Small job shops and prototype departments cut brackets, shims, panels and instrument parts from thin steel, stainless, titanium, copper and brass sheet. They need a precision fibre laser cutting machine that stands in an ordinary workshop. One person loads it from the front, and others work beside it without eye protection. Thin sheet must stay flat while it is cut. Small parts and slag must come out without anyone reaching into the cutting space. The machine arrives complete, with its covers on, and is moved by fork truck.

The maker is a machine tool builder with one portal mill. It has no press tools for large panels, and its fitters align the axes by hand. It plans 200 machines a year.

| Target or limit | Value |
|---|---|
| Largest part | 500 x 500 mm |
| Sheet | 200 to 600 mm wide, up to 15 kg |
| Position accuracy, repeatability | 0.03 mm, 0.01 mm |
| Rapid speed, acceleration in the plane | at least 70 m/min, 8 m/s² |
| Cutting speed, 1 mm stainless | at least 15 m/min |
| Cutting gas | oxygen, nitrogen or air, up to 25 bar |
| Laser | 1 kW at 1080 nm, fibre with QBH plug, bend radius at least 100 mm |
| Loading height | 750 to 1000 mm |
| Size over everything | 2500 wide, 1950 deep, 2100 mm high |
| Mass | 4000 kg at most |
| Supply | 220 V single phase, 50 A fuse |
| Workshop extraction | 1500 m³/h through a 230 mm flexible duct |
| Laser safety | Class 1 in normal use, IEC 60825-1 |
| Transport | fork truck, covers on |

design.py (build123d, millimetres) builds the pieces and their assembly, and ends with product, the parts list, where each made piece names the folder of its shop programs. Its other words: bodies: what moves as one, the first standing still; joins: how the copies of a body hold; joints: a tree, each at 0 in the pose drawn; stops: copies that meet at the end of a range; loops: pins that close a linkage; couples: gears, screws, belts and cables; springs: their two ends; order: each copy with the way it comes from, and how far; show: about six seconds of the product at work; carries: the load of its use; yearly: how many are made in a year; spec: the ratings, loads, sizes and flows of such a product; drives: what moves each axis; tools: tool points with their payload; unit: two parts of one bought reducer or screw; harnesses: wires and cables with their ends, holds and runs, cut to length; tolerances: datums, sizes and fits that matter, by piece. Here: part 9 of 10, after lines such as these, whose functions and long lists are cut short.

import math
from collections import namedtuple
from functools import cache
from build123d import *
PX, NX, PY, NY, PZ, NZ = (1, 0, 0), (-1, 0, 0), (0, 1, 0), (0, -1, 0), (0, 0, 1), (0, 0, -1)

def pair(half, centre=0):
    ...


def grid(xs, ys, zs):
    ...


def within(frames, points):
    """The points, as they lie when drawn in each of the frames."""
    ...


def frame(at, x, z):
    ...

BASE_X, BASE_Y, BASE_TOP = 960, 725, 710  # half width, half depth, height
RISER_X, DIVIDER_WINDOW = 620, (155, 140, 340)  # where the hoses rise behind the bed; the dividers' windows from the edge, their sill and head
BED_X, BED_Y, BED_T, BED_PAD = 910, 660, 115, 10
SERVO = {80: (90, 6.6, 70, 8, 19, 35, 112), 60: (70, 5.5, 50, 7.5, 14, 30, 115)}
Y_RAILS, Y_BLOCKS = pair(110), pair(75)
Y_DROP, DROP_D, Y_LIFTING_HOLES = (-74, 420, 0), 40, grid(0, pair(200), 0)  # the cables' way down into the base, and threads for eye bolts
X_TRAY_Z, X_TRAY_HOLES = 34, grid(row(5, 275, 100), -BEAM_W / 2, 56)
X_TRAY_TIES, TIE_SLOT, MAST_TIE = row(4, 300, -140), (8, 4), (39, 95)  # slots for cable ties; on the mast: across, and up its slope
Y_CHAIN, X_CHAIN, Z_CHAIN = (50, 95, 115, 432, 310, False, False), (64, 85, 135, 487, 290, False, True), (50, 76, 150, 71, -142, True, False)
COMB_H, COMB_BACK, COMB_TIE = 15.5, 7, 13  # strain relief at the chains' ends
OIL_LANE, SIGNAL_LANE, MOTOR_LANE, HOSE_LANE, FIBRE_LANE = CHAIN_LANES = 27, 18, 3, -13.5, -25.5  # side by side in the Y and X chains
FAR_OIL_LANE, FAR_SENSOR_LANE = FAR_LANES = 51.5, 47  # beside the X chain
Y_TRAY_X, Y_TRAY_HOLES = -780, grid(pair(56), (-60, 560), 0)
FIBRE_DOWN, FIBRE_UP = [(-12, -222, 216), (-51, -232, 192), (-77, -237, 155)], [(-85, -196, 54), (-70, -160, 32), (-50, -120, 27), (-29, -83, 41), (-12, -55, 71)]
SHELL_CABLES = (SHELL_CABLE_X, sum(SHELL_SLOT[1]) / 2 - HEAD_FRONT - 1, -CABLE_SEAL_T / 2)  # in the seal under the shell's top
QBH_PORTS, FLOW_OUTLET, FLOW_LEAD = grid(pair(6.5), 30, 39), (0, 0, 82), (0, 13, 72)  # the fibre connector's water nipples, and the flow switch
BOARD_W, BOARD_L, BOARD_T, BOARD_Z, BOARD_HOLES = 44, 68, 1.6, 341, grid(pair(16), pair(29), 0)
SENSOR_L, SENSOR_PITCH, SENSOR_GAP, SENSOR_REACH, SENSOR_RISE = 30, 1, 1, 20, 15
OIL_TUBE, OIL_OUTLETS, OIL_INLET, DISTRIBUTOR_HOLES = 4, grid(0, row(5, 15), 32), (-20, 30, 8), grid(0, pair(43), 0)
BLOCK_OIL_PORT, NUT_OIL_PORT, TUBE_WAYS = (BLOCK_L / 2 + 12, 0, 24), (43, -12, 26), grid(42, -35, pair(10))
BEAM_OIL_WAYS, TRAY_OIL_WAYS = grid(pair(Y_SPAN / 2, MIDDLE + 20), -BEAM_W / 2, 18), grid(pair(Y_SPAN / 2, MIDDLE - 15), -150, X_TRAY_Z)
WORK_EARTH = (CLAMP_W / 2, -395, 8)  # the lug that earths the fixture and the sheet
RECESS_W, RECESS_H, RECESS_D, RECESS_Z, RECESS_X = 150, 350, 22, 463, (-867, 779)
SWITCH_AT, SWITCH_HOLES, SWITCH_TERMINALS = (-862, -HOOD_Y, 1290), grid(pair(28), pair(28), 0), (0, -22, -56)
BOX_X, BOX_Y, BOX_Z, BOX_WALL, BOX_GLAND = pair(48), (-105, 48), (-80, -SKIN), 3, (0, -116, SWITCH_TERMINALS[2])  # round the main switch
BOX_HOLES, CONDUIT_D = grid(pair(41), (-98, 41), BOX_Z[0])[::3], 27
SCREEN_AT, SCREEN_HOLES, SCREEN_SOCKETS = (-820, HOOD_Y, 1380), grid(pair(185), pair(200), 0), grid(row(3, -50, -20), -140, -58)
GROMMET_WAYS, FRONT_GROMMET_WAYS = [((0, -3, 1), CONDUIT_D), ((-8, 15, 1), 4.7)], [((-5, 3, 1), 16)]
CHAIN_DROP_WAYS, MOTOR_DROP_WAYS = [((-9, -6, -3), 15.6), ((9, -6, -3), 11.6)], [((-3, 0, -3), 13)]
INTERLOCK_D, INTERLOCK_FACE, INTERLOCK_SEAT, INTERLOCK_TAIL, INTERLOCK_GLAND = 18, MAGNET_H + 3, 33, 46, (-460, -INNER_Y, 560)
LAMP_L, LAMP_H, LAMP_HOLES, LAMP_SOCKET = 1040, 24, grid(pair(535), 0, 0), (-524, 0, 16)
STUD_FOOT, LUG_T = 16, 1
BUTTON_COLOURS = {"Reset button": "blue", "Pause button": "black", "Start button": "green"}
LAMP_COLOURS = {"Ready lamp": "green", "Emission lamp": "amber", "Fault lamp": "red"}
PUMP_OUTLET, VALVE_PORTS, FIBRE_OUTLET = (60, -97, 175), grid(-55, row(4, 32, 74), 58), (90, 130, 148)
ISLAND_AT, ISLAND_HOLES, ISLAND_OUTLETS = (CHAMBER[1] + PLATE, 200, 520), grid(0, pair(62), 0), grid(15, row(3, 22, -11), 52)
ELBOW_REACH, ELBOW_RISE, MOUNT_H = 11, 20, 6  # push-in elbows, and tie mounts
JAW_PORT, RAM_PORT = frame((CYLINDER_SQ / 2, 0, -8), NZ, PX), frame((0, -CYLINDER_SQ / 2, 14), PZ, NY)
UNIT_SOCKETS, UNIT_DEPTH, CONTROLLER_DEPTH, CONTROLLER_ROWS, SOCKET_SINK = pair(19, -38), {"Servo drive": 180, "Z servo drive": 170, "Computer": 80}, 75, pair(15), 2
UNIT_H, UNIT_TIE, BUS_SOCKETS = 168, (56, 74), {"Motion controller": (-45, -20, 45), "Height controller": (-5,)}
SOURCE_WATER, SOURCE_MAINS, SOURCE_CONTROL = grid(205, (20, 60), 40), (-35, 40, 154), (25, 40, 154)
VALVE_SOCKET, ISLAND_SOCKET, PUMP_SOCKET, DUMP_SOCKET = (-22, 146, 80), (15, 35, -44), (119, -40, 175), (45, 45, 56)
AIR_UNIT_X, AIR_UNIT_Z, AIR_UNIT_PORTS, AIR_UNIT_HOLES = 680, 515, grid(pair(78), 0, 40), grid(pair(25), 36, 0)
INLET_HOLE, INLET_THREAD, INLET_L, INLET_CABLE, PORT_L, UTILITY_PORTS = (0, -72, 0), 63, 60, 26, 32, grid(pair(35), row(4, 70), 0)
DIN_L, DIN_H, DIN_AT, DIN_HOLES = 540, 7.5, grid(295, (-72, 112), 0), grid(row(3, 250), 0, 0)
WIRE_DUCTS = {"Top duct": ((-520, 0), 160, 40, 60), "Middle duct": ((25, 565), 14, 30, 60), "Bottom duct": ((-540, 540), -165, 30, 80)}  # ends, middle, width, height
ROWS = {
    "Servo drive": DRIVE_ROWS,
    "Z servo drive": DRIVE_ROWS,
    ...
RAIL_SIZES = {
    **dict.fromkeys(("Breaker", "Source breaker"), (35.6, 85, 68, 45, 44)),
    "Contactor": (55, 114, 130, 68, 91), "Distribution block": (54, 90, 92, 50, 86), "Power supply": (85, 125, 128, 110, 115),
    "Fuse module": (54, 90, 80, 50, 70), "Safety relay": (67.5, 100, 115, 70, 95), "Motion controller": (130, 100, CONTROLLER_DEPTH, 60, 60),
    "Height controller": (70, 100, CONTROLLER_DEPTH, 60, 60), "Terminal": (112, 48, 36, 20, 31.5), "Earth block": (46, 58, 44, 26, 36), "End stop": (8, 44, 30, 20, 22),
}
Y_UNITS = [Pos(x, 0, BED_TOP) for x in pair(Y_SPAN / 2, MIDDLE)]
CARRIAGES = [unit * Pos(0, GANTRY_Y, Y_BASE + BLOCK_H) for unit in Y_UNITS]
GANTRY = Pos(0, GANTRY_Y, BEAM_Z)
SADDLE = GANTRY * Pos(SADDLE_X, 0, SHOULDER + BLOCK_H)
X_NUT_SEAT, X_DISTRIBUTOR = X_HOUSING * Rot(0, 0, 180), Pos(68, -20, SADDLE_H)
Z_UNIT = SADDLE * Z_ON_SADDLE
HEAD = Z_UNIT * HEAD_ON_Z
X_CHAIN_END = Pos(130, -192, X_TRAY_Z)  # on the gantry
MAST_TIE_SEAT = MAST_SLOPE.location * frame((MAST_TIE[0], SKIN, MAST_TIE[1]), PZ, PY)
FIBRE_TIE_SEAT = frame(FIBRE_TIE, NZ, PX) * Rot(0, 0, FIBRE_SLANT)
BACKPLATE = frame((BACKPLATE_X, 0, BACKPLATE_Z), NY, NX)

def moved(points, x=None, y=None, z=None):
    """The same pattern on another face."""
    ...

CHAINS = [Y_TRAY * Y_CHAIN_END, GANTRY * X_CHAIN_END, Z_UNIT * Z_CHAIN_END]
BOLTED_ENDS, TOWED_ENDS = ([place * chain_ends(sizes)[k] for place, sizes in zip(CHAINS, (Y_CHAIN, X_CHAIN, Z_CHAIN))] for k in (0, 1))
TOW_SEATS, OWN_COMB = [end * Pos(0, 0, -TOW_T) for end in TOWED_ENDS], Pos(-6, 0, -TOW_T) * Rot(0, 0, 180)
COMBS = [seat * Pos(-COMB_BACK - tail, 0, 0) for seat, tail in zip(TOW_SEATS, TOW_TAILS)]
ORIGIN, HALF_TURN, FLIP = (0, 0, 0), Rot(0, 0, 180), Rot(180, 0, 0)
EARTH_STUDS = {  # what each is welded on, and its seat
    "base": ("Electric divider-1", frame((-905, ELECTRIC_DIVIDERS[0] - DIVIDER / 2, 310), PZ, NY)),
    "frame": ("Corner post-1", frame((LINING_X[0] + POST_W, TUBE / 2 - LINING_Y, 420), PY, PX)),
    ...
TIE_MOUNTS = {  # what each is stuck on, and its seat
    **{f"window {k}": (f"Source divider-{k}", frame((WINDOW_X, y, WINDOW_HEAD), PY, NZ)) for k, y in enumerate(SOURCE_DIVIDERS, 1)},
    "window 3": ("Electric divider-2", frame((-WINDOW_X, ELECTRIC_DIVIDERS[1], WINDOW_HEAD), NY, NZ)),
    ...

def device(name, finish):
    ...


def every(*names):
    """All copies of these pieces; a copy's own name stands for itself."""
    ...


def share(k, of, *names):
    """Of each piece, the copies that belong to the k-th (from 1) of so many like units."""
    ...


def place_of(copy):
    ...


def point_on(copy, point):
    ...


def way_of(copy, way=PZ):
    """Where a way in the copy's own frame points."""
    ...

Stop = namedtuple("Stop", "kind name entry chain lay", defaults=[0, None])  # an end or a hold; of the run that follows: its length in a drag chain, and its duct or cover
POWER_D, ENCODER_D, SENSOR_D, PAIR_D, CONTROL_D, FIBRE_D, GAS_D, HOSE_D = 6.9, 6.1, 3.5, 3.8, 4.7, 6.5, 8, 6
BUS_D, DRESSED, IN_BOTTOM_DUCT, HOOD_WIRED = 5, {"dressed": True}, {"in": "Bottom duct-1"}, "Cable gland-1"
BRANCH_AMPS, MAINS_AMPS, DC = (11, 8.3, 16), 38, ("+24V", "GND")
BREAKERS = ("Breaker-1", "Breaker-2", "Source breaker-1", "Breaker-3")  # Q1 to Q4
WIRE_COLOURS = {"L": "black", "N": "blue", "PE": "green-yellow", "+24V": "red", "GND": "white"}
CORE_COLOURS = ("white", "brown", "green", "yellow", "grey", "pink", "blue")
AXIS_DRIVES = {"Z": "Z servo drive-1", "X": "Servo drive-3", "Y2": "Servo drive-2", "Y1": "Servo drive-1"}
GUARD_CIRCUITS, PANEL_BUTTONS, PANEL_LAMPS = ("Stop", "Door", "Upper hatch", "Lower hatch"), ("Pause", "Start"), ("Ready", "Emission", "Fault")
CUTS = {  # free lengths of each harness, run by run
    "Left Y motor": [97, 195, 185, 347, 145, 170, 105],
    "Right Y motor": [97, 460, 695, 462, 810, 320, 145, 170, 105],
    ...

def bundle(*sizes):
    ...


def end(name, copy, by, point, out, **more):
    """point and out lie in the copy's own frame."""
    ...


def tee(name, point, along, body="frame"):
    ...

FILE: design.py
def fork(name, point, along):
    return Stop("holds", name, {"at": point, "along": along})


def gland(name, copy, point, along=PZ, **more):
    """Where a gland or seal closes round the line; point and along lie in its own frame."""
    return Stop("holds", name, {"by": copy, "at": point_on(copy, point), "along": way_of(copy, along), **more})


def tie(name, copy, seat, d, **more):
    """A tie round a bundle that lies along x on the seat."""
    return Stop("holds", name, {"tie": copy, "at": within([seat], [(0, 0, d / 2 + 0.2)])[0], "along": tuple(seat.x_axis.direction), **more})


def mount(name, lane, d):
    return tie(name, f"Tie mount-{list(TIE_MOUNTS).index(name) + 1}", TIE_MOUNTS[name][1] * Pos(0, lane, MOUNT_H), d)


def tray(k, lane, d):
    """The last of the tray's ties lies beside the chain, and is put in before it."""
    seat = GANTRY * Pos(X_TRAY_TIES[k - 1], X_CHAIN_END.position.Y + lane, X_TRAY_Z)
    return tie(f"tray {k}", "X tray-1", seat, d, **({"after": "Tray and bracket bolt-1"} if k == len(X_TRAY_TIES) else {}))


def chain(axis, lane, d):
    """The ties at both ends of a chain, in the order in which the lines pass them on their way to the head."""
    k = "YXZ".index(axis)
    across = Pos(0, lane, 0) if axis == "X" else Pos(lane, 0, 0)
    seats = [across * place * Pos(COMB_TIE, 0, COMB_H) * turn for place, turn in ((BOLTED_ENDS[k] * OWN_COMB, HALF_TURN), (COMBS[k], Location()))]
    ties = [tie(f"{axis} chain", f"{axis} chain-1", seats[0], d), tie(f"{axis} comb", f"{axis} chain end-1", seats[1], d, after=f"{axis} chain end-1")]
    return chained(k, *ties[::-1 if axis == "Z" else 1])


def chained(k, start, stop):
    (x0, _, z0), (x1, _, z1) = within([CHAINS[k].inverse()], [start.entry["at"], stop.entry["at"]])
    return [start._replace(chain=round(2 * (Y_CHAIN, X_CHAIN, Z_CHAIN)[k][3] - x0 - x1 + math.pi * abs(z1 - z0) / 2)), stop]


def on(place, *points):
    return within([place], points)


def harness(name, after, lines, *ways, dressed=False, tied=False):
    """Each way lists ends and holds in turn, and between them the points where the fitter leads the line. tied: from hold to hold."""
    stops, runs, cuts = {"ends": {}, "holds": {}}, [], iter(CUTS.get(name, []))
    for way in ways:
        places = [k for k, stop in enumerate(way) if isinstance(stop, Stop)]
        for k in places:
            stops[way[k].kind][way[k].name] = way[k].entry
        for a, b in zip(places, places[1:]):
            start, stop = way[a], way[b]
            how = {"chain": True} if start.chain else start.lay or ({"cover": "ties"} if tied and start.kind == stop.kind == "holds" else {"dressed": dressed})
            length = start.chain or (0 if how.get("dressed") or "in" in how else next(cuts))  # a dressed run is as long as its way
            runs.append({"via": [start.name, length, *way[a + 1:b], stop.name], **how})
    return {"name": name, "after": after, **stops, "runs": runs, "cables": [line for line in lines if isinstance(line, dict)], "wires": [line for line in lines if isinstance(line, list)]}


def cable(kind, d, start, stop, cores, first_pin=1):
    """cores: net, colour and amps, in the order of the pins."""
    return {"kind": kind, "d": d, "from": start, "to": stop, "cores": [[net, str(first_pin + k), str(k + 1), colour, amps] for k, (net, colour, amps) in enumerate(cores)]}


def hoses(kind, d, *pairs):
    return [{"kind": kind, "d": d, "from": start, "to": stop} for start, stop in pairs]


def servo_cables(axis, amps, brake=False):
    power = [*((f"{axis} {phase}", colour, amps) for phase, colour in zip("UVW", ("brown", "black", "grey"))), ("PE", "green-yellow", 0)]
    power += [("Brake+", "red", 0.4), ("Brake-", "blue", 0.4)] * brake
    encoder = [(f"{axis} 5V", "red", 0.2), (f"{axis} 0V", "black", 0.2), (f"{axis} PS+", "blue", 0.02), (f"{axis} PS-", "white", 0.02)]
    return [cable(f"{'6x0.5' if brake else '4x0.75'} screened chain cable", POWER_D, f"{axis} output", f"{axis} power", power),
            cable("4x0.25 screened twisted pair chain cable", ENCODER_D, f"{axis} feedback", f"{axis} encoder", encoder)]


def drive_ways(axis, drive, pins=4):
    """The tie on a drive's strain relief, and the ways from its two plugs to it."""
    depth = UNIT_DEPTH[drive.rpartition("-")[0]]
    both = tie(f"{axis} drive", drive, place_of(drive) * frame((0, UNIT_TIE[0], depth + UNIT_TIE[1]), PY, PZ), bundle(POWER_D, ENCODER_D))
    plugs = [end(f"{axis} {name}", drive, by, (0, y, depth - SOCKET_SINK), PZ, row=PZ, keyed="label", fitted_in_place=True)
             for name, by, y in zip(("output", "feedback"), (f"pluggable 5.08 {pins}", "D-sub 9"), UNIT_SOCKETS)]
    return both, [[plug, point_on(drive, (0, y + 12, depth + out)), both] for plug, y, out in zip(plugs, UNIT_SOCKETS, (64, 62))]


def motor_ends(axis, motor, size, out=PY):
    length = SERVO[size][-1]
    x, y = (0, 0.65 * size) if out == PY else (-0.15 * size, 0.575 * size)
    return [end(f"{axis} {name}", motor, "lead", (x, y, z), out) for name, z in (("power", -0.55 * length), ("encoder", 17 - length))]


def sensor_end(k):
    return end(f"sensor {k}", f"Limit sensor-{k}", "lead", (0, 0, -SENSOR_L - 3), NZ)


def sensor_cable(k, plug, first_pin):
    return cable("3x0.14 chain cable", SENSOR_D, plug, f"sensor {k}", [("+24V", "brown", 0.015), (f"Limit {k}", "black", 0.005), ("GND", "blue", 0.015)], first_pin)


def controller_end(name, copy, x, pins):
    return end(name, copy, f"pluggable 3.81 {pins}", (x, CONTROLLER_ROWS[1], CONTROLLER_DEPTH + DIN_H - SOCKET_SINK), PZ, row=NY, keyed="label", fitted_in_place=True)


def across_the_front(lane, d):
    """From the right Y axis down and along the front plate to the electrical bay."""
    return [(550, 415, 660), mount("partition", lane, d), (560, 430, 300), (590, 560, 290), (560, 640, 298), (490, 650, 298), mount("front 1", lane, d), mount("front 2", lane, d),
            (-390, 650, 298), (-500, 650, 310), (-720, 670, 540), (-795, 650, 566), mount("window 3", lane, d)]


def y_motor_harness(k, name):
    axis, d, place = f"Y{k}", bundle(POWER_D, ENCODER_D), Y_UNITS[k - 1]
    (power, encoder), (both, plugs) = motor_ends(axis, f"Servo case-{k}", 80), drive_ways(axis, f"Servo drive-{k}")
    drop, (above, below) = fork("motor", *on(place, (-84, 440, 52)), (0.15, -0.75, -0.64)), on(place, *grid(Y_DROP[0] - 3, Y_DROP[1], (0, -140)))
    way = ([gland("deck", "Motor grommet-1", MOTOR_DROP_WAYS[0][0], NZ), (-628, 430, 648), mount("deck 3", 0, d), (-850, 505, 585), (-930, 510, 555)] if k == 1
           else [below, *across_the_front(4, d), (-830, 500, 560), (-925, 430, 550)])
    return harness(name, f"Servo bolt-{4 * k}", servo_cables(axis, 4.7), [power, *on(place, (-82, 495, 68)), drop, above, *way, both],
                   [encoder, *on(place, (-90, 528, 68), (-92, 475, 68)), drop], *plugs)


def y_sensor_harness(k, name, *way):
    d, lane = SENSOR_D, -1 - 4 * k
    return harness(name, "Guard bolt-1", [sensor_cable(k, "input", 1)],
                   [sensor_end(k), *way, mount("y base", 4 * k - 6, d), *on(Y_UNITS[1], (30, 474 - 4 * k, 19), (-40, 474 - 4 * k, 19), (-62, 445, 30), *grid(-62, 426 - 4 * k, (10, -140))),
                    *across_the_front(lane, d), (-800, 450, 600), mount("deck 2", lane - 1, d), mount("deck 1", lane - 1, d), *grid(-850, -75 - 15 * k, 590), *grid(-862, -75 - 15 * k, 412),
                    controller_end("input", "Motion controller-1", 15 * k - 50, 3)])


def to_the_tray(lane):
    """From the Y chain's towed end round to the X tray."""
    return on(GANTRY, (Y_TRAY_X + lane, -78, 112), (-735 + 0.7 * lane, -163 + 0.7 * lane, 80), (-660, X_CHAIN_END.position.Y + lane, 48))


def down_the_saddle(lane):
    return on(SADDLE, *grid(-40, X_CHAIN_END.position.Y + lane, 205), *grid(-64, X_CHAIN_END.position.Y + lane, 144))


def under_the_post(lane, across, low):
    """The loop from the X chain's side of the saddle up to the Z chain."""
    start, stop = Vector(-64, X_CHAIN_END.position.Y + lane), Vector(across, -37)
    return on(SADDLE, *(start + (stop - start) * part + (0, 0, z) for part, z in ((0.13, low + 30), (0.5, low), (0.88, low + 30))))


def gantry_motor_harness():
    both, d = bundle(*[POWER_D, ENCODER_D] * 2), bundle(POWER_D, ENCODER_D)
    (x_drive, x_plugs), (z_drive, z_plugs) = drive_ways("X", "Servo drive-3"), drive_ways("Z", "Z servo drive-1", 6)
    (before, bend, beyond), (over, down) = to_the_tray(MOTOR_LANE), down_the_saddle(MOTOR_LANE)
    deck, x_fork, z_fork = mount("deck 2", 3, both), fork("X motor", bend, (0.68, -0.68, -0.27)), fork("Z motor", down, NZ)
    return harness("X and Z motors", "Chain bolt-6", servo_cables("X", 4.7) + servo_cables("Z", 1.5, brake=True), *x_plugs, *z_plugs,
                   [z_drive, (-915, 252, 550), (-840, 240, 595), (-780, 205, 660), deck],
                   [x_drive, (-925, 325, 550), (-840, 295, 590), (-775, 220, 660), deck, mount("deck 1", 3, both), (-776, -130, 645), gland("deck", "Chain grommet-1", CHAIN_DROP_WAYS[0][0]), (-778, -176, 800), (-777, -155, 848),
                    *chain("Y", MOTOR_LANE, both), before, x_fork, beyond, *(tray(k, MOTOR_LANE, d) for k in (1, 2, 3)), *chain("X", MOTOR_LANE, d), over, z_fork],
                   *([x_fork, *on(GANTRY, (x - 45, -185, 88), (x, -130, 106)), motor] for motor, x in zip(motor_ends("X", "Servo case-3", 80, NX), (-586, -618))),
                   *([z_fork, *on(SADDLE, (-68, -165, z + 12), (-62, -90, z), (-62, -60, z), (-73, 22, z)), motor] for motor, z in zip(motor_ends("Z", "Z servo case-1", 60), (76, 46))), tied=True)


def gantry_signal_harness():
    def size(sensors):
        return bundle(CONTROL_D, CONTROL_D, *[SENSOR_D] * sensors)

    over, down = down_the_saddle(SIGNAL_LANE)
    bay, saddle, shell = fork("controllers", (-868, -190, 440), PZ), fork("saddle", down, NZ), gland("shell", "Cable seal-1", SHELL_CABLES, NZ, after="@shell")
    first_tie, last_tie, front = tray(1, SIGNAL_LANE, size(4)), tray(3, SIGNAL_LANE, size(3)), mount("head", 0, bundle(CONTROL_D, SENSOR_D))
    cables = [*(sensor_cable(k, "inputs", 3 * k - 8) for k in (3, 4, 5)), sensor_cable(6, "height", 9),
              cable("4x0.25 chain cable", CONTROL_D, "height", "focus", [(net, colour, 0.7) for net, colour in (("Focus A+", "black"), ("Focus A-", "green"), ("Focus B+", "red"), ("Focus B-", "blue"))]),
              cable("4x0.14 screened twisted pair chain cable", CONTROL_D, "height", "amplifier", [("+24V", "brown", 0.1), ("GND", "white", 0.1), ("B", "green", 0.02), ("A", "yellow", 0.02)], 5)]
    return harness("Gantry signals", "Chain bolt-6", cables,
                   [controller_end("inputs", "Motion controller-1", 30, 9), (-850, -165, 385), bay],
                   [controller_end("height", "Height controller-1", 0, 11), (-850, -215, 385), bay, (-866, -190, 555), (-830, -185, 605), (-768, -176, 655), gland("deck", "Chain grommet-1", CHAIN_DROP_WAYS[1][0]), (-762, -174, 800), (-762, -155, 846),
                    *chain("Y", SIGNAL_LANE, size(4)), *to_the_tray(SIGNAL_LANE), first_tie, tray(2, SIGNAL_LANE, size(3)), last_tie, *chain("X", SIGNAL_LANE, size(2)), over, saddle,
                    *under_the_post(SIGNAL_LANE, -21.5, 60), *chain("Z", -21.5, size(1)), *on(HEAD, (-36, 4, 428), (-42, 34, 420), (-24, 60, 414)), shell, *on(HEAD, (-12, 62, 335)), front,
                    end("focus", "Focus motor-1", "lead", (0, -8, 32), PZ)],
                   [shell, *on(HEAD, (-17, 69, 343), (-22, 73, 312), (10, 74, 300), (16, 74, 332), (2, 72, 360)), Stop("ends", "amplifier", {"board": "Amplifier board-1", "ref": "J1"})],
                   [front, *on(HEAD, (22, 60, 240)), sensor_end(6)],
                   [first_tie, *on(GANTRY, (-400, -168, 66), (-328, -156, 84)), sensor_end(3)],
                   [last_tie, *on(GANTRY, (110, -144, 44)), tray(4, FAR_SENSOR_LANE, SENSOR_D), *on(GANTRY, (374, -152, 60), (410, -156, 82)), sensor_end(4)],
                   [saddle, *on(SADDLE, (-66, -140, 102), (-62, -55, 98), (-64, 55, 99), (-35, 89, 99), (-10, 89, 99)), sensor_end(5)], tied=True)


def behind_the_bed(lane, d):
    """From the right bay up and along the bed's rear edge to the Y tray."""
    return [mount("riser", lane, d), (RISER_X + lane, -686, 730), (545 + lane, -671, 840), *(mount(f"bed {k}", lane, d) for k in (1, 2, 3)), (-755 - lane, -582 - lane, 845), mount("bed 4", lane, d)]


def to_the_saddle(lane, d):
    return [*chain("Y", lane, d), *to_the_tray(lane), *(tray(k, lane, d) for k in (1, 2, 3)), *chain("X", lane, d)]


def head_hose_harness():
    d = bundle(GAS_D, HOSE_D, HOSE_D)
    (over, down), (riser, *rear) = down_the_saddle(HOSE_LANE), behind_the_bed(0, d)
    saddle = fork("saddle", down, NZ)
    ports = end("port 1", "Water port-1", "fitting", (0, 0, PORT_L), PZ), end("port 2", "Flow switch-1", "fitting", FLOW_OUTLET, PZ)
    feed = [*on(HEAD, (-21, 5, 436), (-26, 26, 420)), end("water 1", "Water fitting-1", "fitting", (0, 0, 19), PZ)]
    back = [*on(HEAD, (28, 6, 432), (54, 45, 426), (52, 85, 425), (28, 97, 425), (8, 70, 425)), end("water 2", "Fibre plug-1", "fitting", QBH_PORTS[1], PY)]
    return harness("Gas and water", "Chain bolt-6", hoses("PA12 gas hose, 30 bar", GAS_D, ("valves", "gas")) + hoses("PU water hose", HOSE_D, ("port 1", "water 1"), ("port 2", "water 2")),
                   [end("valves", "Gas valves-1", "fitting", VALVE_PORTS[3], NX), (815, 240, 320), (805, 130, 520), mount("window 2", 0, GAS_D), mount("window 1", 0, GAS_D), (760, -600, 540), (640, -675, 560),
                    riser, *rear, *to_the_saddle(HOSE_LANE, d), over, saddle, *under_the_post(HOSE_LANE, 21, 56), *chain("Z", 21, GAS_D), *on(HEAD, (30, -16, 422), (42, -34, 382)),
                    tie("mast", "Chain mast-1", Z_UNIT * MAST_TIE_SEAT, GAS_D, after="Mast bolt-1"), *on(HEAD, (43, -50, 230), (44, -14, 150)), end("gas", "Gas fitting-1", "fitting", (ELBOW_RISE, 0, ELBOW_REACH), PX)],
                   *([port, (744, -685, z), (690, -630, z + 20), (625, -675, 570), riser] for port, z in zip(ports, pair(35, RECESS_Z))),
                   *([saddle, *under_the_post(HOSE_LANE, 12 * s, 52), *(stop._replace(name=f"{stop.name} {k}") for stop in chain("Z", 12 * s, HOSE_D)), *way] for k, s, way in ((1, -1, feed), (2, 1, back))))


def connector_hose():
    """The water goes on from the head to the fibre connector."""
    return harness("Connector water", "Chain bolt-6", hoses("PU water hose", HOSE_D, ("head", "connector")),
                   [end("head", "Water fitting-2", "fitting", (0, 0, 19), PZ), *on(HEAD, (26, 34, 448), (18, 60, 476), (4, 90, 455), (-6, 68, 427)), end("connector", "Fibre plug-1", "fitting", QBH_PORTS[0], PY)])


def fibre_harness():
    lane, plug = 10.5, end("head", "Fibre plug-1", "mould", (0, 0, 82), PZ)
    return harness("Fibre", "Chain bolt-6", hoses("armoured laser delivery fibre", FIBRE_D, ("source", "head")),
                   [end("source", "Laser source-1", "lead", FIBRE_OUTLET, NY), mount("window 1", lane - 3, FIBRE_D), (775, -590, 525), (655, -670, 545),
                    *behind_the_bed(lane, FIBRE_D), *to_the_saddle(FIBRE_LANE, FIBRE_D),
                    *on(SADDLE, *FIBRE_DOWN), tie("ear", "Saddle cover-1", SADDLE * FIBRE_TIE_SEAT, FIBRE_D), *on(SADDLE, *FIBRE_UP), *chained(2, chain("Z", 0, FIBRE_D)[0], plug)])


def oil_supply_harness():
    d, y = OIL_TUBE, X_CHAIN_END.position.Y + OIL_LANE
    tees = [tee(f"tee {k}", *on(GANTRY, (X_TRAY_TIES[n] + along, y, X_TRAY_Z + 3)), PX, "gantry") for k, n, along in ((1, 0, -45), (2, 2, -45))]
    inlets = [end(f"inlet {k}", f"Oil distributor-{k}", "fitting", OIL_INLET, NX, after=f"Oil distributor-{k}") for k in (1, 2, 3)]
    down = [[*on(GANTRY, (hole[0] - 8, hole[1], X_TRAY_Z + 4), (way[0] - 10, -146, way[2])), *on(GANTRY * Pos(way), ORIGIN, (0, 32, 0)), *on(carriage, (21, -66, 102), (22, -56, 86), (28, -40, 52)), inlet]
            for hole, way, carriage, inlet in zip(TRAY_OIL_WAYS, BEAM_OIL_WAYS, CARRIAGES, inlets)]
    return harness("Oil supply", "Chain bolt-6", hoses("nylon oil hose", d, ("pump", "tee 1"), ("tee 1", "inlet 1"), ("tee 1", "tee 2"), ("tee 2", "inlet 2"), ("tee 2", "inlet 3")),
                   [end("pump", "Oil pump-1", "fitting", PUMP_OUTLET, NY), (620, 380, 500), (780, 180, 550), mount("window 2", -6.5, d), mount("window 1", -6.5, d), (750, -590, 555), (630, -665, 570),
                    *behind_the_bed(-9.5, d), (-750, -200, 845), *chain("Y", OIL_LANE, d), *to_the_tray(OIL_LANE)[:2], tees[0], tray(1, OIL_LANE, d), tray(2, OIL_LANE, d), tees[1], tray(3, OIL_LANE, d),
                    *chain("X", OIL_LANE, d), *down_the_saddle(OIL_LANE), *on(SADDLE, (-68, -135, 70), (-61, -70, 60), (-60, -15, 56), (-30, 9, 48)), inlets[2]],
                   [tees[0], *down[0]], [tees[1], *on(GANTRY, (90, -136, 40)), tray(4, FAR_OIL_LANE, d), *on(GANTRY, (540, -136, 38)), *down[1]])


def oil_pipe(k, outlet, copy, port, way, *points):
    """From an outlet of the k-th distributor to a port, by points on that carriage or on the saddle."""
    feeder, (carrier, step) = f"Oil distributor-{k}", ((CARRIAGES[0], "@carriage 1"), (CARRIAGES[1], "@carriage 2"), (SADDLE, "Stand and post bolt-3"))[k - 1]
    way = [end("outlet", feeder, "fitting", OIL_OUTLETS[outlet], PZ, after=feeder), *on(carrier, *points), end("port", copy, "fitting", port, way, after=copy)]
    return harness(f"Oil to {copy}", step, hoses("soft copper pipe", OIL_TUBE, ("outlet", "port")), way, dressed=True)


def carriage_oil_pipes(k):
    blocks = share(k, 2, "Y block")
    return [
        *(oil_pipe(k, outlet, copy, BLOCK_OIL_PORT, PX, (72, 22.5 * s, -15), (48, 10 * s, -15), (-60, 10 * s, -15), (-85, 8 * s, -6), (Y_RAILS[0], 8 * s, -6))
          for outlet, copy, s in zip((3, 0), blocks[:2], (-1, 1))),
        *(oil_pipe(k, outlet, copy, BLOCK_OIL_PORT, PX, (72, 7.5 * s, -6), (Y_RAILS[1], 7.5 * s, -6)) for outlet, copy, s in zip((2, 1), blocks[2:], (-1, 1))),
        oil_pipe(k, 4, f"Y nut-{k}", NUT_OIL_PORT, NY, (72, -37.5, -8), (43, -26, -8)),
    ]


def saddle_oil_pipe(outlet, copy, port, way, height, *corners):
    """It crosses the saddle at this height, by these corners."""
    start, stop = on(X_DISTRIBUTOR, OIL_OUTLETS[outlet]) + on(SADDLE.inverse() * place_of(copy), port)
    return oil_pipe(3, outlet, copy, port, way, *((x, y, height) for x, y, *_ in (start, *corners, stop)))


def air_harness(name, after, outlet, split, cylinders, port, supply, *branches):
    """From an outlet of the valve island by a tee to the same port of two cylinders."""
    mouth = port * Pos(ELBOW_RISE, 0, ELBOW_REACH)
    ends = [end(f"cylinder {k}", copy, "fitting", mouth.position, mouth.x_axis.direction) for k, copy in enumerate(cylinders, 1)]
    return harness(name, after, hoses("spark-proof PU air hose", HOSE_D, ("valve", "tee"), ("tee", "cylinder 1"), ("tee", "cylinder 2")),
                   [end("valve", "Valve island-1", "fitting", ISLAND_OUTLETS[outlet], PZ), *supply, split], *([split, *way, stop] for way, stop in zip(branches, ends)))


def door_harness():
    d = HOSE_D
    return air_harness("Door up", "Cylinder foot bolt-9", 2, tee("tee", (622, 745, 400), NX), every("Door cylinder")[::-1], RAM_PORT,
                       [(560, 250, 650), mount("deck 4", 0, d), (668, 480, 610), (664, 680, 400)], [(585, 755, 380)],
                       [(500, 748, 360), (400, 765, 285), mount("sill 1", 0, d), mount("sill 2", 0, d), (-330, 762, 300), (-430, 758, 365), (-470, 758, 340)])


def wires(mm2, amps, start, stop, *nets):
    """Single wires from a pin of one end to a pin of another, and so on from pin to pin."""
    def pin(first, k):
        name, _, number = first.partition(".")
        return f"{name}.{int(number or 1) + k}"

    return [[net, pin(start, k), pin(stop, k), f"{mm2} mm2 {WIRE_COLOURS.get(net.split()[0], 'violet')}", 0 if net == "PE" else amps] for k, net in enumerate(nets)]


def mains(circuit):
    return f"L {circuit}", f"N {circuit}"


def two_channels(guard):
    return [f"{guard} {channel} {way}" for channel in "AB" for way in ("out", "in")]


def control_cable(kind, d, start, stop, amps, nets, first_pin=1):
    return cable(kind, d, start, stop, [(net, colour, amps) for net, colour in zip(nets, CORE_COLOURS)], first_pin)


def terminals(name, copy, which, plug=None, aside=0):
    """The end at a row of a device on the backplate."""
    piece = copy.rpartition("-")[0]
    r = ROWS[piece][which]
    if plug:
        return end(name, copy, plug, (r.x, r.side * (UNIT_H / 2 - SOCKET_SINK), r.z), (0, r.side, 0), row=NY, keyed="label")
    return end(name, copy, "ferrule", (r.x + aside * r.pitch, r.side * RAIL_SIZES[piece][1] / 2, r.z), (0, r.side, 0), row=NY, pitch=r.pitch)


def earth_lug(name):
    return end(name, f"Earth stud-{list(EARTH_STUDS).index(name) + 1}", "ring M6", (0, 0, STUD_FOOT), PX, row=tuple(EARTH_STUDS[name][1].z_axis.direction))


def strip(side, z, d, lane=0):
    """A tie on the rear (1) or front (2) cable strips."""
    copy = f"{'Short' if z < BASE_TOP else 'Long'} cable strip-{side}"
    return tie(f"strip {z}", copy, frame(*moved([point_on(copy, (0, lane, 0))], z=z), PZ, PX), d)


def laid(how, *way):
    return [stop._replace(lay=how) if isinstance(stop, Stop) else stop for stop in way]


def plate_line(y, z, way):
    return Axis(*on(BACKPLATE, (0, y, z)), (0, -way, 0))


def duct_line(name, z, way):
    return plate_line(WIRE_DUCTS[name][1], z, way)


def foot_of(stop, line, further=0):
    """The point of a line that lies opposite an end."""
    return tuple(line.position + line.direction * ((Vector(stop.entry["at"]) - line.position).dot(line.direction) + further))


def spurs(line, lead, *ends, how=DRESSED):
    """Forks on a line, so far past these ends (or before them), and the way from each fork to its end."""
    forks = [fork(f"{stop.name} fork", foot_of(stop, line, lead), tuple(line.direction)) for stop in ends]
    return forks, [laid(how, split, foot_of(stop, line), stop) for split, stop in zip(forks, ends)]


def link(name, lines, line, start, *ends, duct=None):
    """Wires on the backplate, which follow a line from the first end to the others."""
    forks, branches = spurs(line, -16, *ends[:-1])
    trunk = laid(duct and {"in": f"{duct}-1"}, *forks)
    return harness(name, "Backplate bolt-1", lines, [start, foot_of(start, line), *trunk, foot_of(ends[-1], line), ends[-1]], *branches, dressed=True)

def mains_harness():
    d, split = CONDUIT_D, fork("corner", (-945, -655, 425), (0.9, 0.44, 0))
    inlet = end("X0", "Mains inlet-1", "ferrule", (0, 8, INLET_L), PZ, row=PX, pitch=18)
    switch = end("Q0", "Main switch-1", "ferrule", SWITCH_TERMINALS, NY, row=PX, pitch=10)
    return harness("Mains", HOOD_WIRED, wires(16, MAINS_AMPS, "X0", "Q0", *mains("supply")) + wires(16, MAINS_AMPS, "Q0.3", "X1 in", *mains("switched")),
                   laid({"cover": "conduit 20"}, switch, gland("box", "Switch box-1", BOX_GLAND, NY), (-890, -775, 1090), (-995, -758, 1000), strip(1, 920, d), strip(1, 820, d),
                        gland("baffle", "Grommet-1", GROMMET_WAYS[0][0], NZ), strip(1, 650, d), strip(1, 550, d), (-1002, -712, 452), split),
                   [split, (-890, -652, 410), (-867, -700, 399), inlet],
                   [split, (-890, -645, 440), (-835, -660, 490), (-782, -655, 535), mount("bay jamb 1", 0, 14.6), (-778, -566, 565), (-780, -545, 625), (-780, -405, 635), terminals("X1 in", "Distribution block-1", "in")])


def power_links():
    x1, x2, k1, k2 = every("Distribution block", "Contactor")
    over, under, middle = plate_line(205, 80, -1), plate_line(20, 80, -1), "Middle duct"
    feed = terminals("X1 out", x1, "out"), terminals("K1 in", k1, "top")
    start, stop = moved([terminal.entry["at"] for terminal in feed], z=over.position.Z)
    feeds = [line for k in (1, 2, 3) for line in wires(4, BRANCH_AMPS[k - 1], f"X2 out.{2 * k - 1}", f"Q{k} in", *mains("enabled"))]
    supply = wires(2.5, 2.5, "Q4 out", "G1 in", *mains("control")) + wires(2.5, 0, "PE1.2", "G1 in.3", "PE") + wires(10, 0, "PE1", "PE2", "PE")
    return [
        link("Contactor feed", wires(16, sum(BRANCH_AMPS), "X1 out", "K1 in", *mains("switched")), Axis(start, Vector(stop) - start), *feed),
        link("Contactor link", wires(16, sum(BRANCH_AMPS), "K1 out", "K2 in", *mains("link")), under, terminals("K1 out", k1, "bottom"), terminals("K2 in", k2, "bottom")),
        link("Contactor load", wires(16, sum(BRANCH_AMPS), "K2 out", "X2 in", *mains("enabled")), over, terminals("K2 out", k2, "top"), terminals("X2 in", x2, "in")),
        link("Breaker feeds", feeds, plate_line(41, 30, -1), terminals("X2 out", x2, "bottom"), *(terminals(f"Q{k} in", BREAKERS[k - 1], "bottom") for k in (3, 2, 1))),
        link("Control feed", wires(4, 2.5, "X1 tap", "Q4 in", *mains("switched")), plate_line(185, 30, 1), terminals("X1 tap", x1, "tap"), terminals("Q4 in", BREAKERS[3], "top")),
        link("Supply mains", supply, duct_line(middle, 13, -1), terminals("PE1", "Earth block-1", "top", aside=0.5), terminals("G1 in", "Power supply-1", "mains"),
             terminals("Q4 out", BREAKERS[3], "bottom"), terminals("PE2", "Earth block-2", "bottom"), duct=middle),
        link("Supply output", wires(4, 14, "G1 out", "F1 in", *DC), duct_line(middle, 47, -1), terminals("G1 out", "Power supply-1", "output"), terminals("F1 in", "Fuse module-1", "input")),
    ]


def branch_harness():
    """From the breakers through the top duct to the drives, and on to the laser source."""
    d, over, duct = 15, plate_line(185, 30, -1), duct_line("Top duct", 30, -1)
    first, *others = [terminals(f"Q{k} out", BREAKERS[k - 1], "top") for k in (3, 2, 1)]
    feeds, feed_ways = spurs(over, 16, *others, terminals("PE2", "Earth block-2", "top"))
    loads, load_ways = spurs(duct, -20, *(terminals(axis, drive, "mains", "pluggable 5.08 3") for axis, drive in AXIS_DRIVES.items()))
    lines = wires(4, BRANCH_AMPS[2], "Q3 out", "source", *mains("source")) + wires(4, 0, "PE2.5", "source.3", "PE")
    for n, (axis, breaker, amps) in enumerate(zip(AXIS_DRIVES, (2, 2, 1, 1), (2.8, 5.5, 5.5, 5.5)), 1):
        lines += wires(2.5, amps, f"Q{breaker} out", axis, *mains(f"drives {breaker}")) + wires(2.5, 0, f"PE2.{n}", f"{axis}.3", "PE")
    source = end("source", "Laser source-1", "ferrule", SOURCE_MAINS, PY, row=PX, pitch=8)
    return harness("Drives and source", "Backplate bolt-1", lines, *feed_ways, *load_ways,
                   [*laid(DRESSED, first, foot_of(first, over), *feeds), *on(BACKPLATE, (10, WIRE_DUCTS["Top duct"][1] + 2, 30), (-40, WIRE_DUCTS["Top duct"][1], 30)), *laid({"in": "Top duct-1"}, *loads[:-1]),
                    *laid({"cover": "conduit 12"}, loads[-1], (-735, 530, 580), (-768, 570, 546), mount("bay jamb 2", 0, d), (-760, 645, 490), (-690, 643, 290), *to_the_right_bay(1, d), (715, 520, 256),
                          mount("floor 2", 8.5, d), (755, 180, 320), (773, 90, 430), mount("inner jamb 2", -8.5, d), (750, -50, 438), (685, -120, 405), source)])


def to_the_right_bay(lane, d):
    """Through the passages in both partitions; lane: 1 for power, -1 for signals."""
    y, z = 603 + 9 * lane, 293 + 8 * lane
    return [mount("floor 1", 8.5 * lane, d), (-445, y + 5, z), (-385, y - 5, z), mount("bulkhead 1", -8.5 * lane, d), mount("bulkhead 2", -8.5 * lane, d), (485, y - 5, z), (540, y, z - 8), (610, y - 15, 260)]


def control_links():
    middle = "Middle duct"
    guards = [net for guard in GUARD_CIRCUITS for net in two_channels(guard)]
    lines = [line for k, (stop, amps) in enumerate((("A1", 2), ("A2", 1), ("A3", 2.6), ("X3.1", 1.7), ("X3.3", 1.3), ("X3.5", 0.3))) for line in wires(0.75, amps, f"F1.{2 * k + 1}", stop, *DC)]
    lines += wires(0.5, 0.06, "A1.3", "X3.7", DC[0], *PANEL_BUTTONS, *PANEL_LAMPS, DC[1]) + wires(0.5, 0.01, "A3.3", "X3.14", "Reset out", "Reset in")
    lines += wires(0.5, 0.3, "A3.5", "K1", "K1 coil", DC[1]) + wires(0.5, 0.3, "A3.7", "K2", "K2 coil", DC[1])
    lines += wires(0.75, 1.3, "A3.11", "A1.10", "Air enable", "Gas enable") + wires(0.5, 0.01, "A3.13", "A1.12", "Stop request")
    lines += wires(0.5, 0.01, "A3.9", "K1.3", "Mirror out") + wires(0.5, 0.01, "K1.4", "K2.3", "Mirror link") + wires(0.5, 0.01, "K2.4", "A3.10", "Mirror in")
    return [
        link("Control", lines, duct_line(middle, 37, -1), terminals("X3", "Terminal-1", "control"), terminals("F1", "Fuse module-1", "top"), terminals("K1", "Contactor-1", "coil"),
             terminals("A3", "Safety relay-1", "top"), terminals("K2", "Contactor-2", "coil"), terminals("A2", "Height controller-1", "top"), terminals("A1", "Motion controller-1", "top"), duct=middle),
        link("Safety inputs", wires(0.5, 0.01, "X3", "A3", *guards), duct_line(middle, 24, -1), terminals("X3", "Terminal-1", "safety"), terminals("A3", "Safety relay-1", "inputs")),
    ]


def torque_off_harness():
    line, fuses = duct_line("Bottom duct", 66, -1), terminals("F1", "Fuse module-1", "bottom")
    *drives, last = [terminals(axis, drive, "safe", "pluggable 3.81 5") for axis, drive in AXIS_DRIVES.items()]
    feeds, feed_ways = spurs(line, 16, terminals("A3", "Safety relay-1", "drives"))
    loads, load_ways = spurs(line, -16, terminals("PC", "Computer-1", "supply", "pluggable 5.08 2"), *drives)
    lines = wires(0.75, 2.5, "F1", "PC", *DC) + wires(0.75, 0.4, "F1.3", "Z.4", *DC)
    lines += [wire for start, stop in zip(("A3", *AXIS_DRIVES), AXIS_DRIVES) for wire in wires(0.5, 0.1, start, stop, "Torque off A", "Torque off B", DC[1])]
    return harness("Torque off", "Backplate bolt-1", lines, [fuses, foot_of(fuses, line), *laid(IN_BOTTOM_DUCT, *feeds, *loads[:-1]), loads[-1], foot_of(last, line), last], *feed_ways, *load_ways, dressed=True)


def bus_cables():
    def front(name, piece, k):
        return end(name, f"{piece}-1", "RJ45", (BUS_SOCKETS[piece][k], CONTROLLER_ROWS[0], CONTROLLER_DEPTH + DIN_H - SOCKET_SINK), PZ, row=NY, keyed="label")

    def patch(start, *way):
        return harness(f"Bus to {way[-1].name}", "Backplate bolt-1", hoses("Cat6 patch cable", BUS_D, (start.name, way[-1].name)), [start, *way])

    def loop(start, stop, out):
        return patch(start, tuple((Vector(start.entry["at"]) + Vector(stop.entry["at"])) / 2 + Vector(start.entry["out"]) * out), stop)

    computer = end("PC", "Computer-1", "RJ45", (75, UNIT_SOCKETS[1], UNIT_DEPTH["Computer"] - SOCKET_SINK), PZ, row=NY, keyed="label")
    ins, outs = ([terminals(axis, drive, which, "RJ45") for axis, drive in AXIS_DRIVES.items()] for which in ("bus in", "bus out"))
    return [loop(computer, front("A1", "Motion controller", 0), 70), loop(front("A1", "Motion controller", 2), front("A2", "Height controller", 0), 62),
            patch(front("A1", "Motion controller", 1), (-845, -85, 320), (-840, 0, 258), mount("floor 3", 0, BUS_D), (-822, 225, 265), ins[0]), *(loop(start, stop, 62) for start, stop in zip(outs, ins[1:]))]


def right_bay_harness():
    d, line, relay = 17, duct_line("Bottom duct", 46, -1), terminals("A3", "Safety relay-1", "source")
    feeds, feed_ways = spurs(line, 35, terminals("A1 laser", "Motion controller-1", "source"), terminals("A1 valves", "Motion controller-1", "valves"), how=IN_BOTTOM_DUCT)
    network, network_way = spurs(line, 35, terminals("PC", "Computer-1", "network", "RJ45"))
    pump, island, source = fork("bay", (655, 545, 256), (0.7, -0.7, 0)), mount("floor 2", -8.5, 13), mount("inner jamb 2", 8.5, 12)
    rear = mount("inner jamb 1", 0, bundle(BUS_D, PAIR_D))
    lines = [control_cable("4x0.25 cable", CONTROL_D, "A3", "source", 0.01, two_channels("Laser interlock")),
             control_cable("7x0.25 screened cable", 6.5, "A1 laser", "source", 0.02, ("Enable", "Pulse+", "Pulse-", "Power set", "Analogue ground", "Laser alarm", DC[1])),
             control_cable("7x0.25 screened cable", 6.5, "A1 valves", "gas", 0.6, ("Gas enable", DC[1], "Oxygen valve", "Nitrogen valve", "Air valve", "Pressure set", "Pressure low")),
             control_cable("7x0.25 cable", 6, "A1 valves", "island", 0.25, ("Jaw 1", "Jaw 2", "Door up", "Door down", "Jaws tight", *DC), 8),
             control_cable("3x0.5 cable", 5.3, "A1 valves", "pump", 1, (*DC, "Oil low"), 15), *hoses("Cat6 cable", BUS_D, ("PC", "network")),
             control_cable("2x0.25 cable", PAIR_D, "A3", "dump", 0.1, ("Air on", DC[1]), 5), control_cable("2x0.25 cable", PAIR_D, "source", "flow", 0.01, ("Water out", "Water in"), 12)]
    lines[1]["cores"] = [[net, a, str(int(b) + 4), *rest] for net, a, b, *rest in lines[1]["cores"]]
    return harness("Source and valves", "Backplate bolt-1", lines, *feed_ways, *network_way,
                   [*laid(DRESSED, relay), foot_of(relay, line), *laid(IN_BOTTOM_DUCT, *feeds), *network, (-746, 540, 260), (-746, 600, 256), (-715, 630, 254), *to_the_right_bay(-1, d), pump,
                    island, (745, 180, 295), (772, 90, 410), source, (782, -200, 430), rear, (805, -660, 485),
                    end("network", "Network socket-1", "M12 8", (0, 0, 30), PZ, after=HOOD_WIRED)],
                   [pump, (735, 490, 310), (740, 500, 460), end("pump", "Oil pump-1", "M12 4", PUMP_SOCKET, PX)],
                   [pump, (730, 470, 285), (890, 410, 315), end("gas", "Gas valves-1", "M12 8", VALVE_SOCKET, PY)],
                   [island, (670, 270, 275), (555, 235, 360), end("island", "Valve island-1", "M12 8", ISLAND_SOCKET, NZ)],
                   [island, (700, 300, 290), (665, 255, 470), (640, 190, 555), end("dump", "Air service unit-1", "M8 3", DUMP_SOCKET, PZ)],
                   [rear, (778, -600, 450), (764, -680, 492), end("flow", "Flow switch-1", "lead", FLOW_LEAD, PZ, after=HOOD_WIRED)],
                   [source, (745, -100, 400), end("source", "Laser source-1", "D-sub 25", SOURCE_CONTROL, PY, row=PX)], tied=True)


def interlock_cable(k, first_pin=1):
    return control_cable("4x0.25 cable", CONTROL_D, "X3", "interlock", 0.01, two_channels(GUARD_CIRCUITS[k % 3 + 1]), first_pin)


def interlock_end(k):
    return end("interlock", f"Interlock switch-{k}", "lead", (0, 0, INTERLOCK_TAIL), PZ)


def operator_harness():
    """From the terminals and the computer up the front corner post."""
    def device(name, copy):
        return end(name, copy, "ferrule", (0, 0, -45), NZ, row=PZ, pitch=4.5)

    def behind(stop, y):
        return Axis((0, y, stop.entry["at"][2]), PX)

    def branch(split, y, lead, *ends):
        line = behind(ends[0], y)
        forks, ways = spurs(line, -lead, *ends[:-1])
        return [laid(DRESSED, split, (split.entry["at"][0] + 8, y, line.position.Z), *forks, foot_of(ends[-1], line), ends[-1]), *ways]

    d, line, root = 16, duct_line("Bottom duct", 24, -1), terminals("X3", "Terminal-1", "front")
    feeds, feed_ways = spurs(line, 40, terminals("PC video", "Computer-1", "video", "HDMI"), terminals("PC touch", "Computer-1", "touch", "USB-A"))
    ties = {z: strip(2, z, size) for levels, size in (((450, 550, 650, 820, 920), d), ((1020, 1120), 14), ((1220, 1320), 10.5), ((1420, 1520, 1620), 8)) for z in levels}
    fan, buttons, screen, door, lamps = (ties[z] for z in (450, 920, 1120, 1320, 1620))
    trunk = list(ties.values())
    sockets = [end(name, "Touch screen-1", plug, place, NZ, row=PX) for name, plug, place in zip(("video", "touch", "screen"), ("HDMI", "USB-B", "pluggable 5.08 2"), SCREEN_SOCKETS)]
    lines = [*hoses("HDMI cable", 6, ("PC video", "video")), *hoses("USB cable", 4.5, ("PC touch", "touch")), *wires(0.75, 1.7, "X3", "screen", *DC),
             control_cable("2x0.5 cable", 5, "X3", "lamp", 1.3, DC, 3), *wires(0.5, 0.3, "X3.5", "fan", *DC), interlock_cable(3, 20),
             *wires(0.5, 0.01, "X3.14", "Reset", "Reset out", "Reset in"), *wires(0.5, 0.01, "X3.16", "Stop", *two_channels("Stop"))]
    for names, first_pin, common, net in ((PANEL_BUTTONS, 8, "X3.7", DC[0]), (PANEL_LAMPS, 10, "X3.13", DC[1])):
        for k, name in enumerate(names):
            lines += wires(0.5, 0.02, f"X3.{first_pin + k}", name, name) + wires(0.5, 0.06, f"{names[k - 1]}.2" if k else common, f"{name}.2", net)
    return harness("Operator's panel", HOOD_WIRED, lines, *feed_ways,
                   [*laid(IN_BOTTOM_DUCT, root, foot_of(root, line), *feeds),
                    *laid({"cover": "braid"}, fork("duct end", (-726, 520, 260), PY), (-748, 588, 280), (-762, 628, 285), (-815, 668, 268), mount("corner 2", 0, d), (-975, 682, 278), (-1012, 740, 340),
                          *trunk[:3], gland("baffle", "Front grommet-1", FRONT_GROMMET_WAYS[0][0]), *trunk[3:-1]),
                    lamps, strip(2, 1720, 5), (-995, 735, 1805), mount("bearer", 0, 5), end("lamp", "Machine lamp-1", "M12 4", LAMP_SOCKET, NX)],
                   laid({"cover": "sleeve"}, fan, (-1012, 715, 505), (-1040, 520, 485), end("fan", "Filter fan-1", "lead", (-60, 0, 20), NX)),
                   *branch(buttons, 750, 20, *map(device, ("Reset", *PANEL_BUTTONS, "Stop"), every(*BUTTON_COLOURS, "Stop button"))), *branch(screen, 705, 35, *sockets),
                   *branch(lamps, 750, 20, *map(device, PANEL_LAMPS, every(*LAMP_COLOURS))),
                   [door, (-985, 758, 1418), mount("screen back", 0, CONTROL_D), (-560, 745, 1420), (-517, 750, 1420), interlock_end(3)])


def hatch_harnesses():
    d, (x, y, z) = CONTROL_D, INTERLOCK_GLAND
    upper, lower = (terminals("X3", "Terminal-1", "rear", aside=aside) for aside in (-2, 2))
    return [
        harness("Upper interlock", HOOD_WIRED, [interlock_cable(1)],
                [upper, (-735, -490, 268), (-755, -590, 258), (-795, -662, 254), mount("corner 1", 0, d), (-975, -682, 272), (-1018, -728, 330), *(strip(1, level, d, -19) for level in (450, 550, 650)),
                 gland("baffle", "Grommet-1", GROMMET_WAYS[1][0]), (-1005, -733, 760), (-930, -760, 765), mount("rear rail", 0, d), (-700, -770, 790), (-580, -722, 950), (-542, -738, 984), interlock_end(1)]),
        harness("Lower interlock", HOOD_WIRED, [interlock_cable(2)],
                [lower, (-724, -505, 270), (-742, -590, 265), (-720, -645, 275), (-520, -640, 520), (x - 5, y + 50, z), gland("gland", "Cable gland-1", (0, 0, 16), NZ), (x + 3, -738, z + 2), (-376, -744, 602), interlock_end(2)]),
    ]


def earth_harness():
    ways = ROWS["Earth block"]["top"]
    block_end = end("PE1", "Earth block-1", "ferrule", (ways.pitch / 2, 0, RAIL_SIZES["Earth block"][2] + DIN_H), PZ, row=NY, pitch=ways.pitch)
    corner, hood = fork("corner", (-828, -655, 372), (-0.75, -0.5, -0.4)), fork("hood", (-915, -745, 355), (-0.4, -0.9, 0))
    lines = [wire for k, (mm2, stop) in enumerate(((16, "X0"), (16, "base"), (10, "frame"), (10, "panel")), 1) for wire in wires(mm2, 0, f"PE1.{k}", stop, "PE")]
    return harness("Earth", HOOD_WIRED, lines, [block_end, (-795, -530, 362), mount("earth", 0, 16), corner, (-895, -690, 350), hood, (-972, -770, 400), earth_lug("frame")],
                   [corner, (-864, -695, 374), end("X0", "Mains inlet-1", "ferrule", (0, -12, INLET_L), PZ)], [corner, (-885, -655, 372), (-905, -632, 350), earth_lug("base")],
                   [hood, (-955, -785, 390), (-975, -808, 460), earth_lug("panel")])


def strap(name, sill, skin, *bends):
    """From a stud on a sill to one on the skin; each bend: its share of the way in x and y, and its height."""
    start, stop = earth_lug(sill), earth_lug(skin)
    (x0, y0, _), (x1, y1, _) = start.entry["at"], stop.entry["at"]
    return harness(name, f"Earth nut-{list(EARTH_STUDS).index(skin) + 1}", wires(4, 0, sill, skin, "PE"), [start, *((x0 + u * (x1 - x0), y0 + v * (y1 - y0), z) for u, v, z in bends), stop])


def straps():
    return [*(strap(f"Door earth {k}", f"sill {n}", f"door {k}", (0.05, 0.6, 280), (0.35, 0.75, 360), (0.8, 0.9, 420)) for k, n in enumerate((1, 2, 4, 5), 1)),
            *(strap(*ends, (0.1, 0.45, 276), (0.55, 0.85, 300), (0.95, 1, 345)) for ends in (("Panel earth", "sill 3", "side"), ("Cover earth", "sill 6", "cover")))]


def work_earth():
    """The return of the height sensor: from the base, under the bed, to the datum beam."""
    return harness("Work earth", "Slat-1", wires(4, 0, "work", "clamp", "PE"),
                   [earth_lug("work"), (556, 140, 645), (573, 172, 695), (578, 110, UNDER_BED), (530, -295, UNDER_BED), (450, -340, UNDER_BED), (400, -340, 760),
                    end("clamp", "Clamp beam-1", "ring M5", WORK_EARTH, NZ, row=PX)])


def supply_hoses():
    def fitting(name, copy, point, out):
        return end(name, copy, "fitting", point, out)

    gases = ("oxygen", "nitrogen", "air")
    first, second = (mount(f"outer jamb {k}", 0, bundle(*[GAS_D] * 3)) for k in (1, 2))
    ports = [fitting(gas, copy, (0, 0, PORT_L), PZ) for gas, copy in zip(gases, every("Gas port"))]
    valves = [fitting(f"{gas} valve", "Gas valves-1", place, NX) for gas, place in zip(gases, VALVE_PORTS)]
    unit_in, unit_out = (fitting("air unit", "Air service unit-1", place, out) for place, out in zip(AIR_UNIT_PORTS, (NX, PX)))
    split = tee("tee", (555, 150, 385), PY)
    return [
        harness("Gas supply", HOOD_WIRED, hoses("PA12 gas hose, 30 bar", GAS_D, ("oxygen", "oxygen valve"), ("nitrogen", "nitrogen valve"), ("air", "air unit")),
                [ports[0], (818, -680, 432), first, second], [ports[1], (822, -690, 555), first], [ports[2], (760, -700, 555), (820, -590, 500), first],
                [second, (832, 125, 440), (828, 180, 325), valves[0]], [second, (840, 145, 450), (835, 212, 325), valves[1]], [second, (832, 90, 496), (795, 92, 512), unit_in]),
        harness("Air supply", "Gas panel bolt-1", hoses("PU air hose", GAS_D, ("air unit", "tee"), ("tee", "island"), ("tee", "air valve")), [unit_out, (560, 80, 490), (555, 95, 405), split],
                [split, (542, 195, 405), fitting("island", "Valve island-1", (15, 0, -55), NZ)], [split, (600, 215, 370), (740, 240, 345), (835, 250, 302), valves[2]]),
        *(harness(f"Source water {k}", HOOD_WIRED, hoses("PU water hose", 12, ("port", "source")),
                  [fitting("port", f"Source port-{k}", (0, 0, PORT_L), PZ), (x, -660, 368), mount("water", lane, 12), (880, y - 110, 400), (950, y - 35, 370), (975, y - 3, 305), fitting("source", "Laser source-1", place, PX)])
          for k, x, lane, y, place in zip((1, 2), (760, 816), (7, -7), (-168, -208), SOURCE_WATER[::-1])),
    ]


UNDER_BED = BASE_TOP + BED_PAD / 2 + 1  # the jaws' hoses lie between deck and bed
COAX_WAY = ((0, 105), (0, 208), (8, 244), (8, 274), (0, 300), (0, BOARD_Z - 25))  # up the head's front, and round a lug of the shell
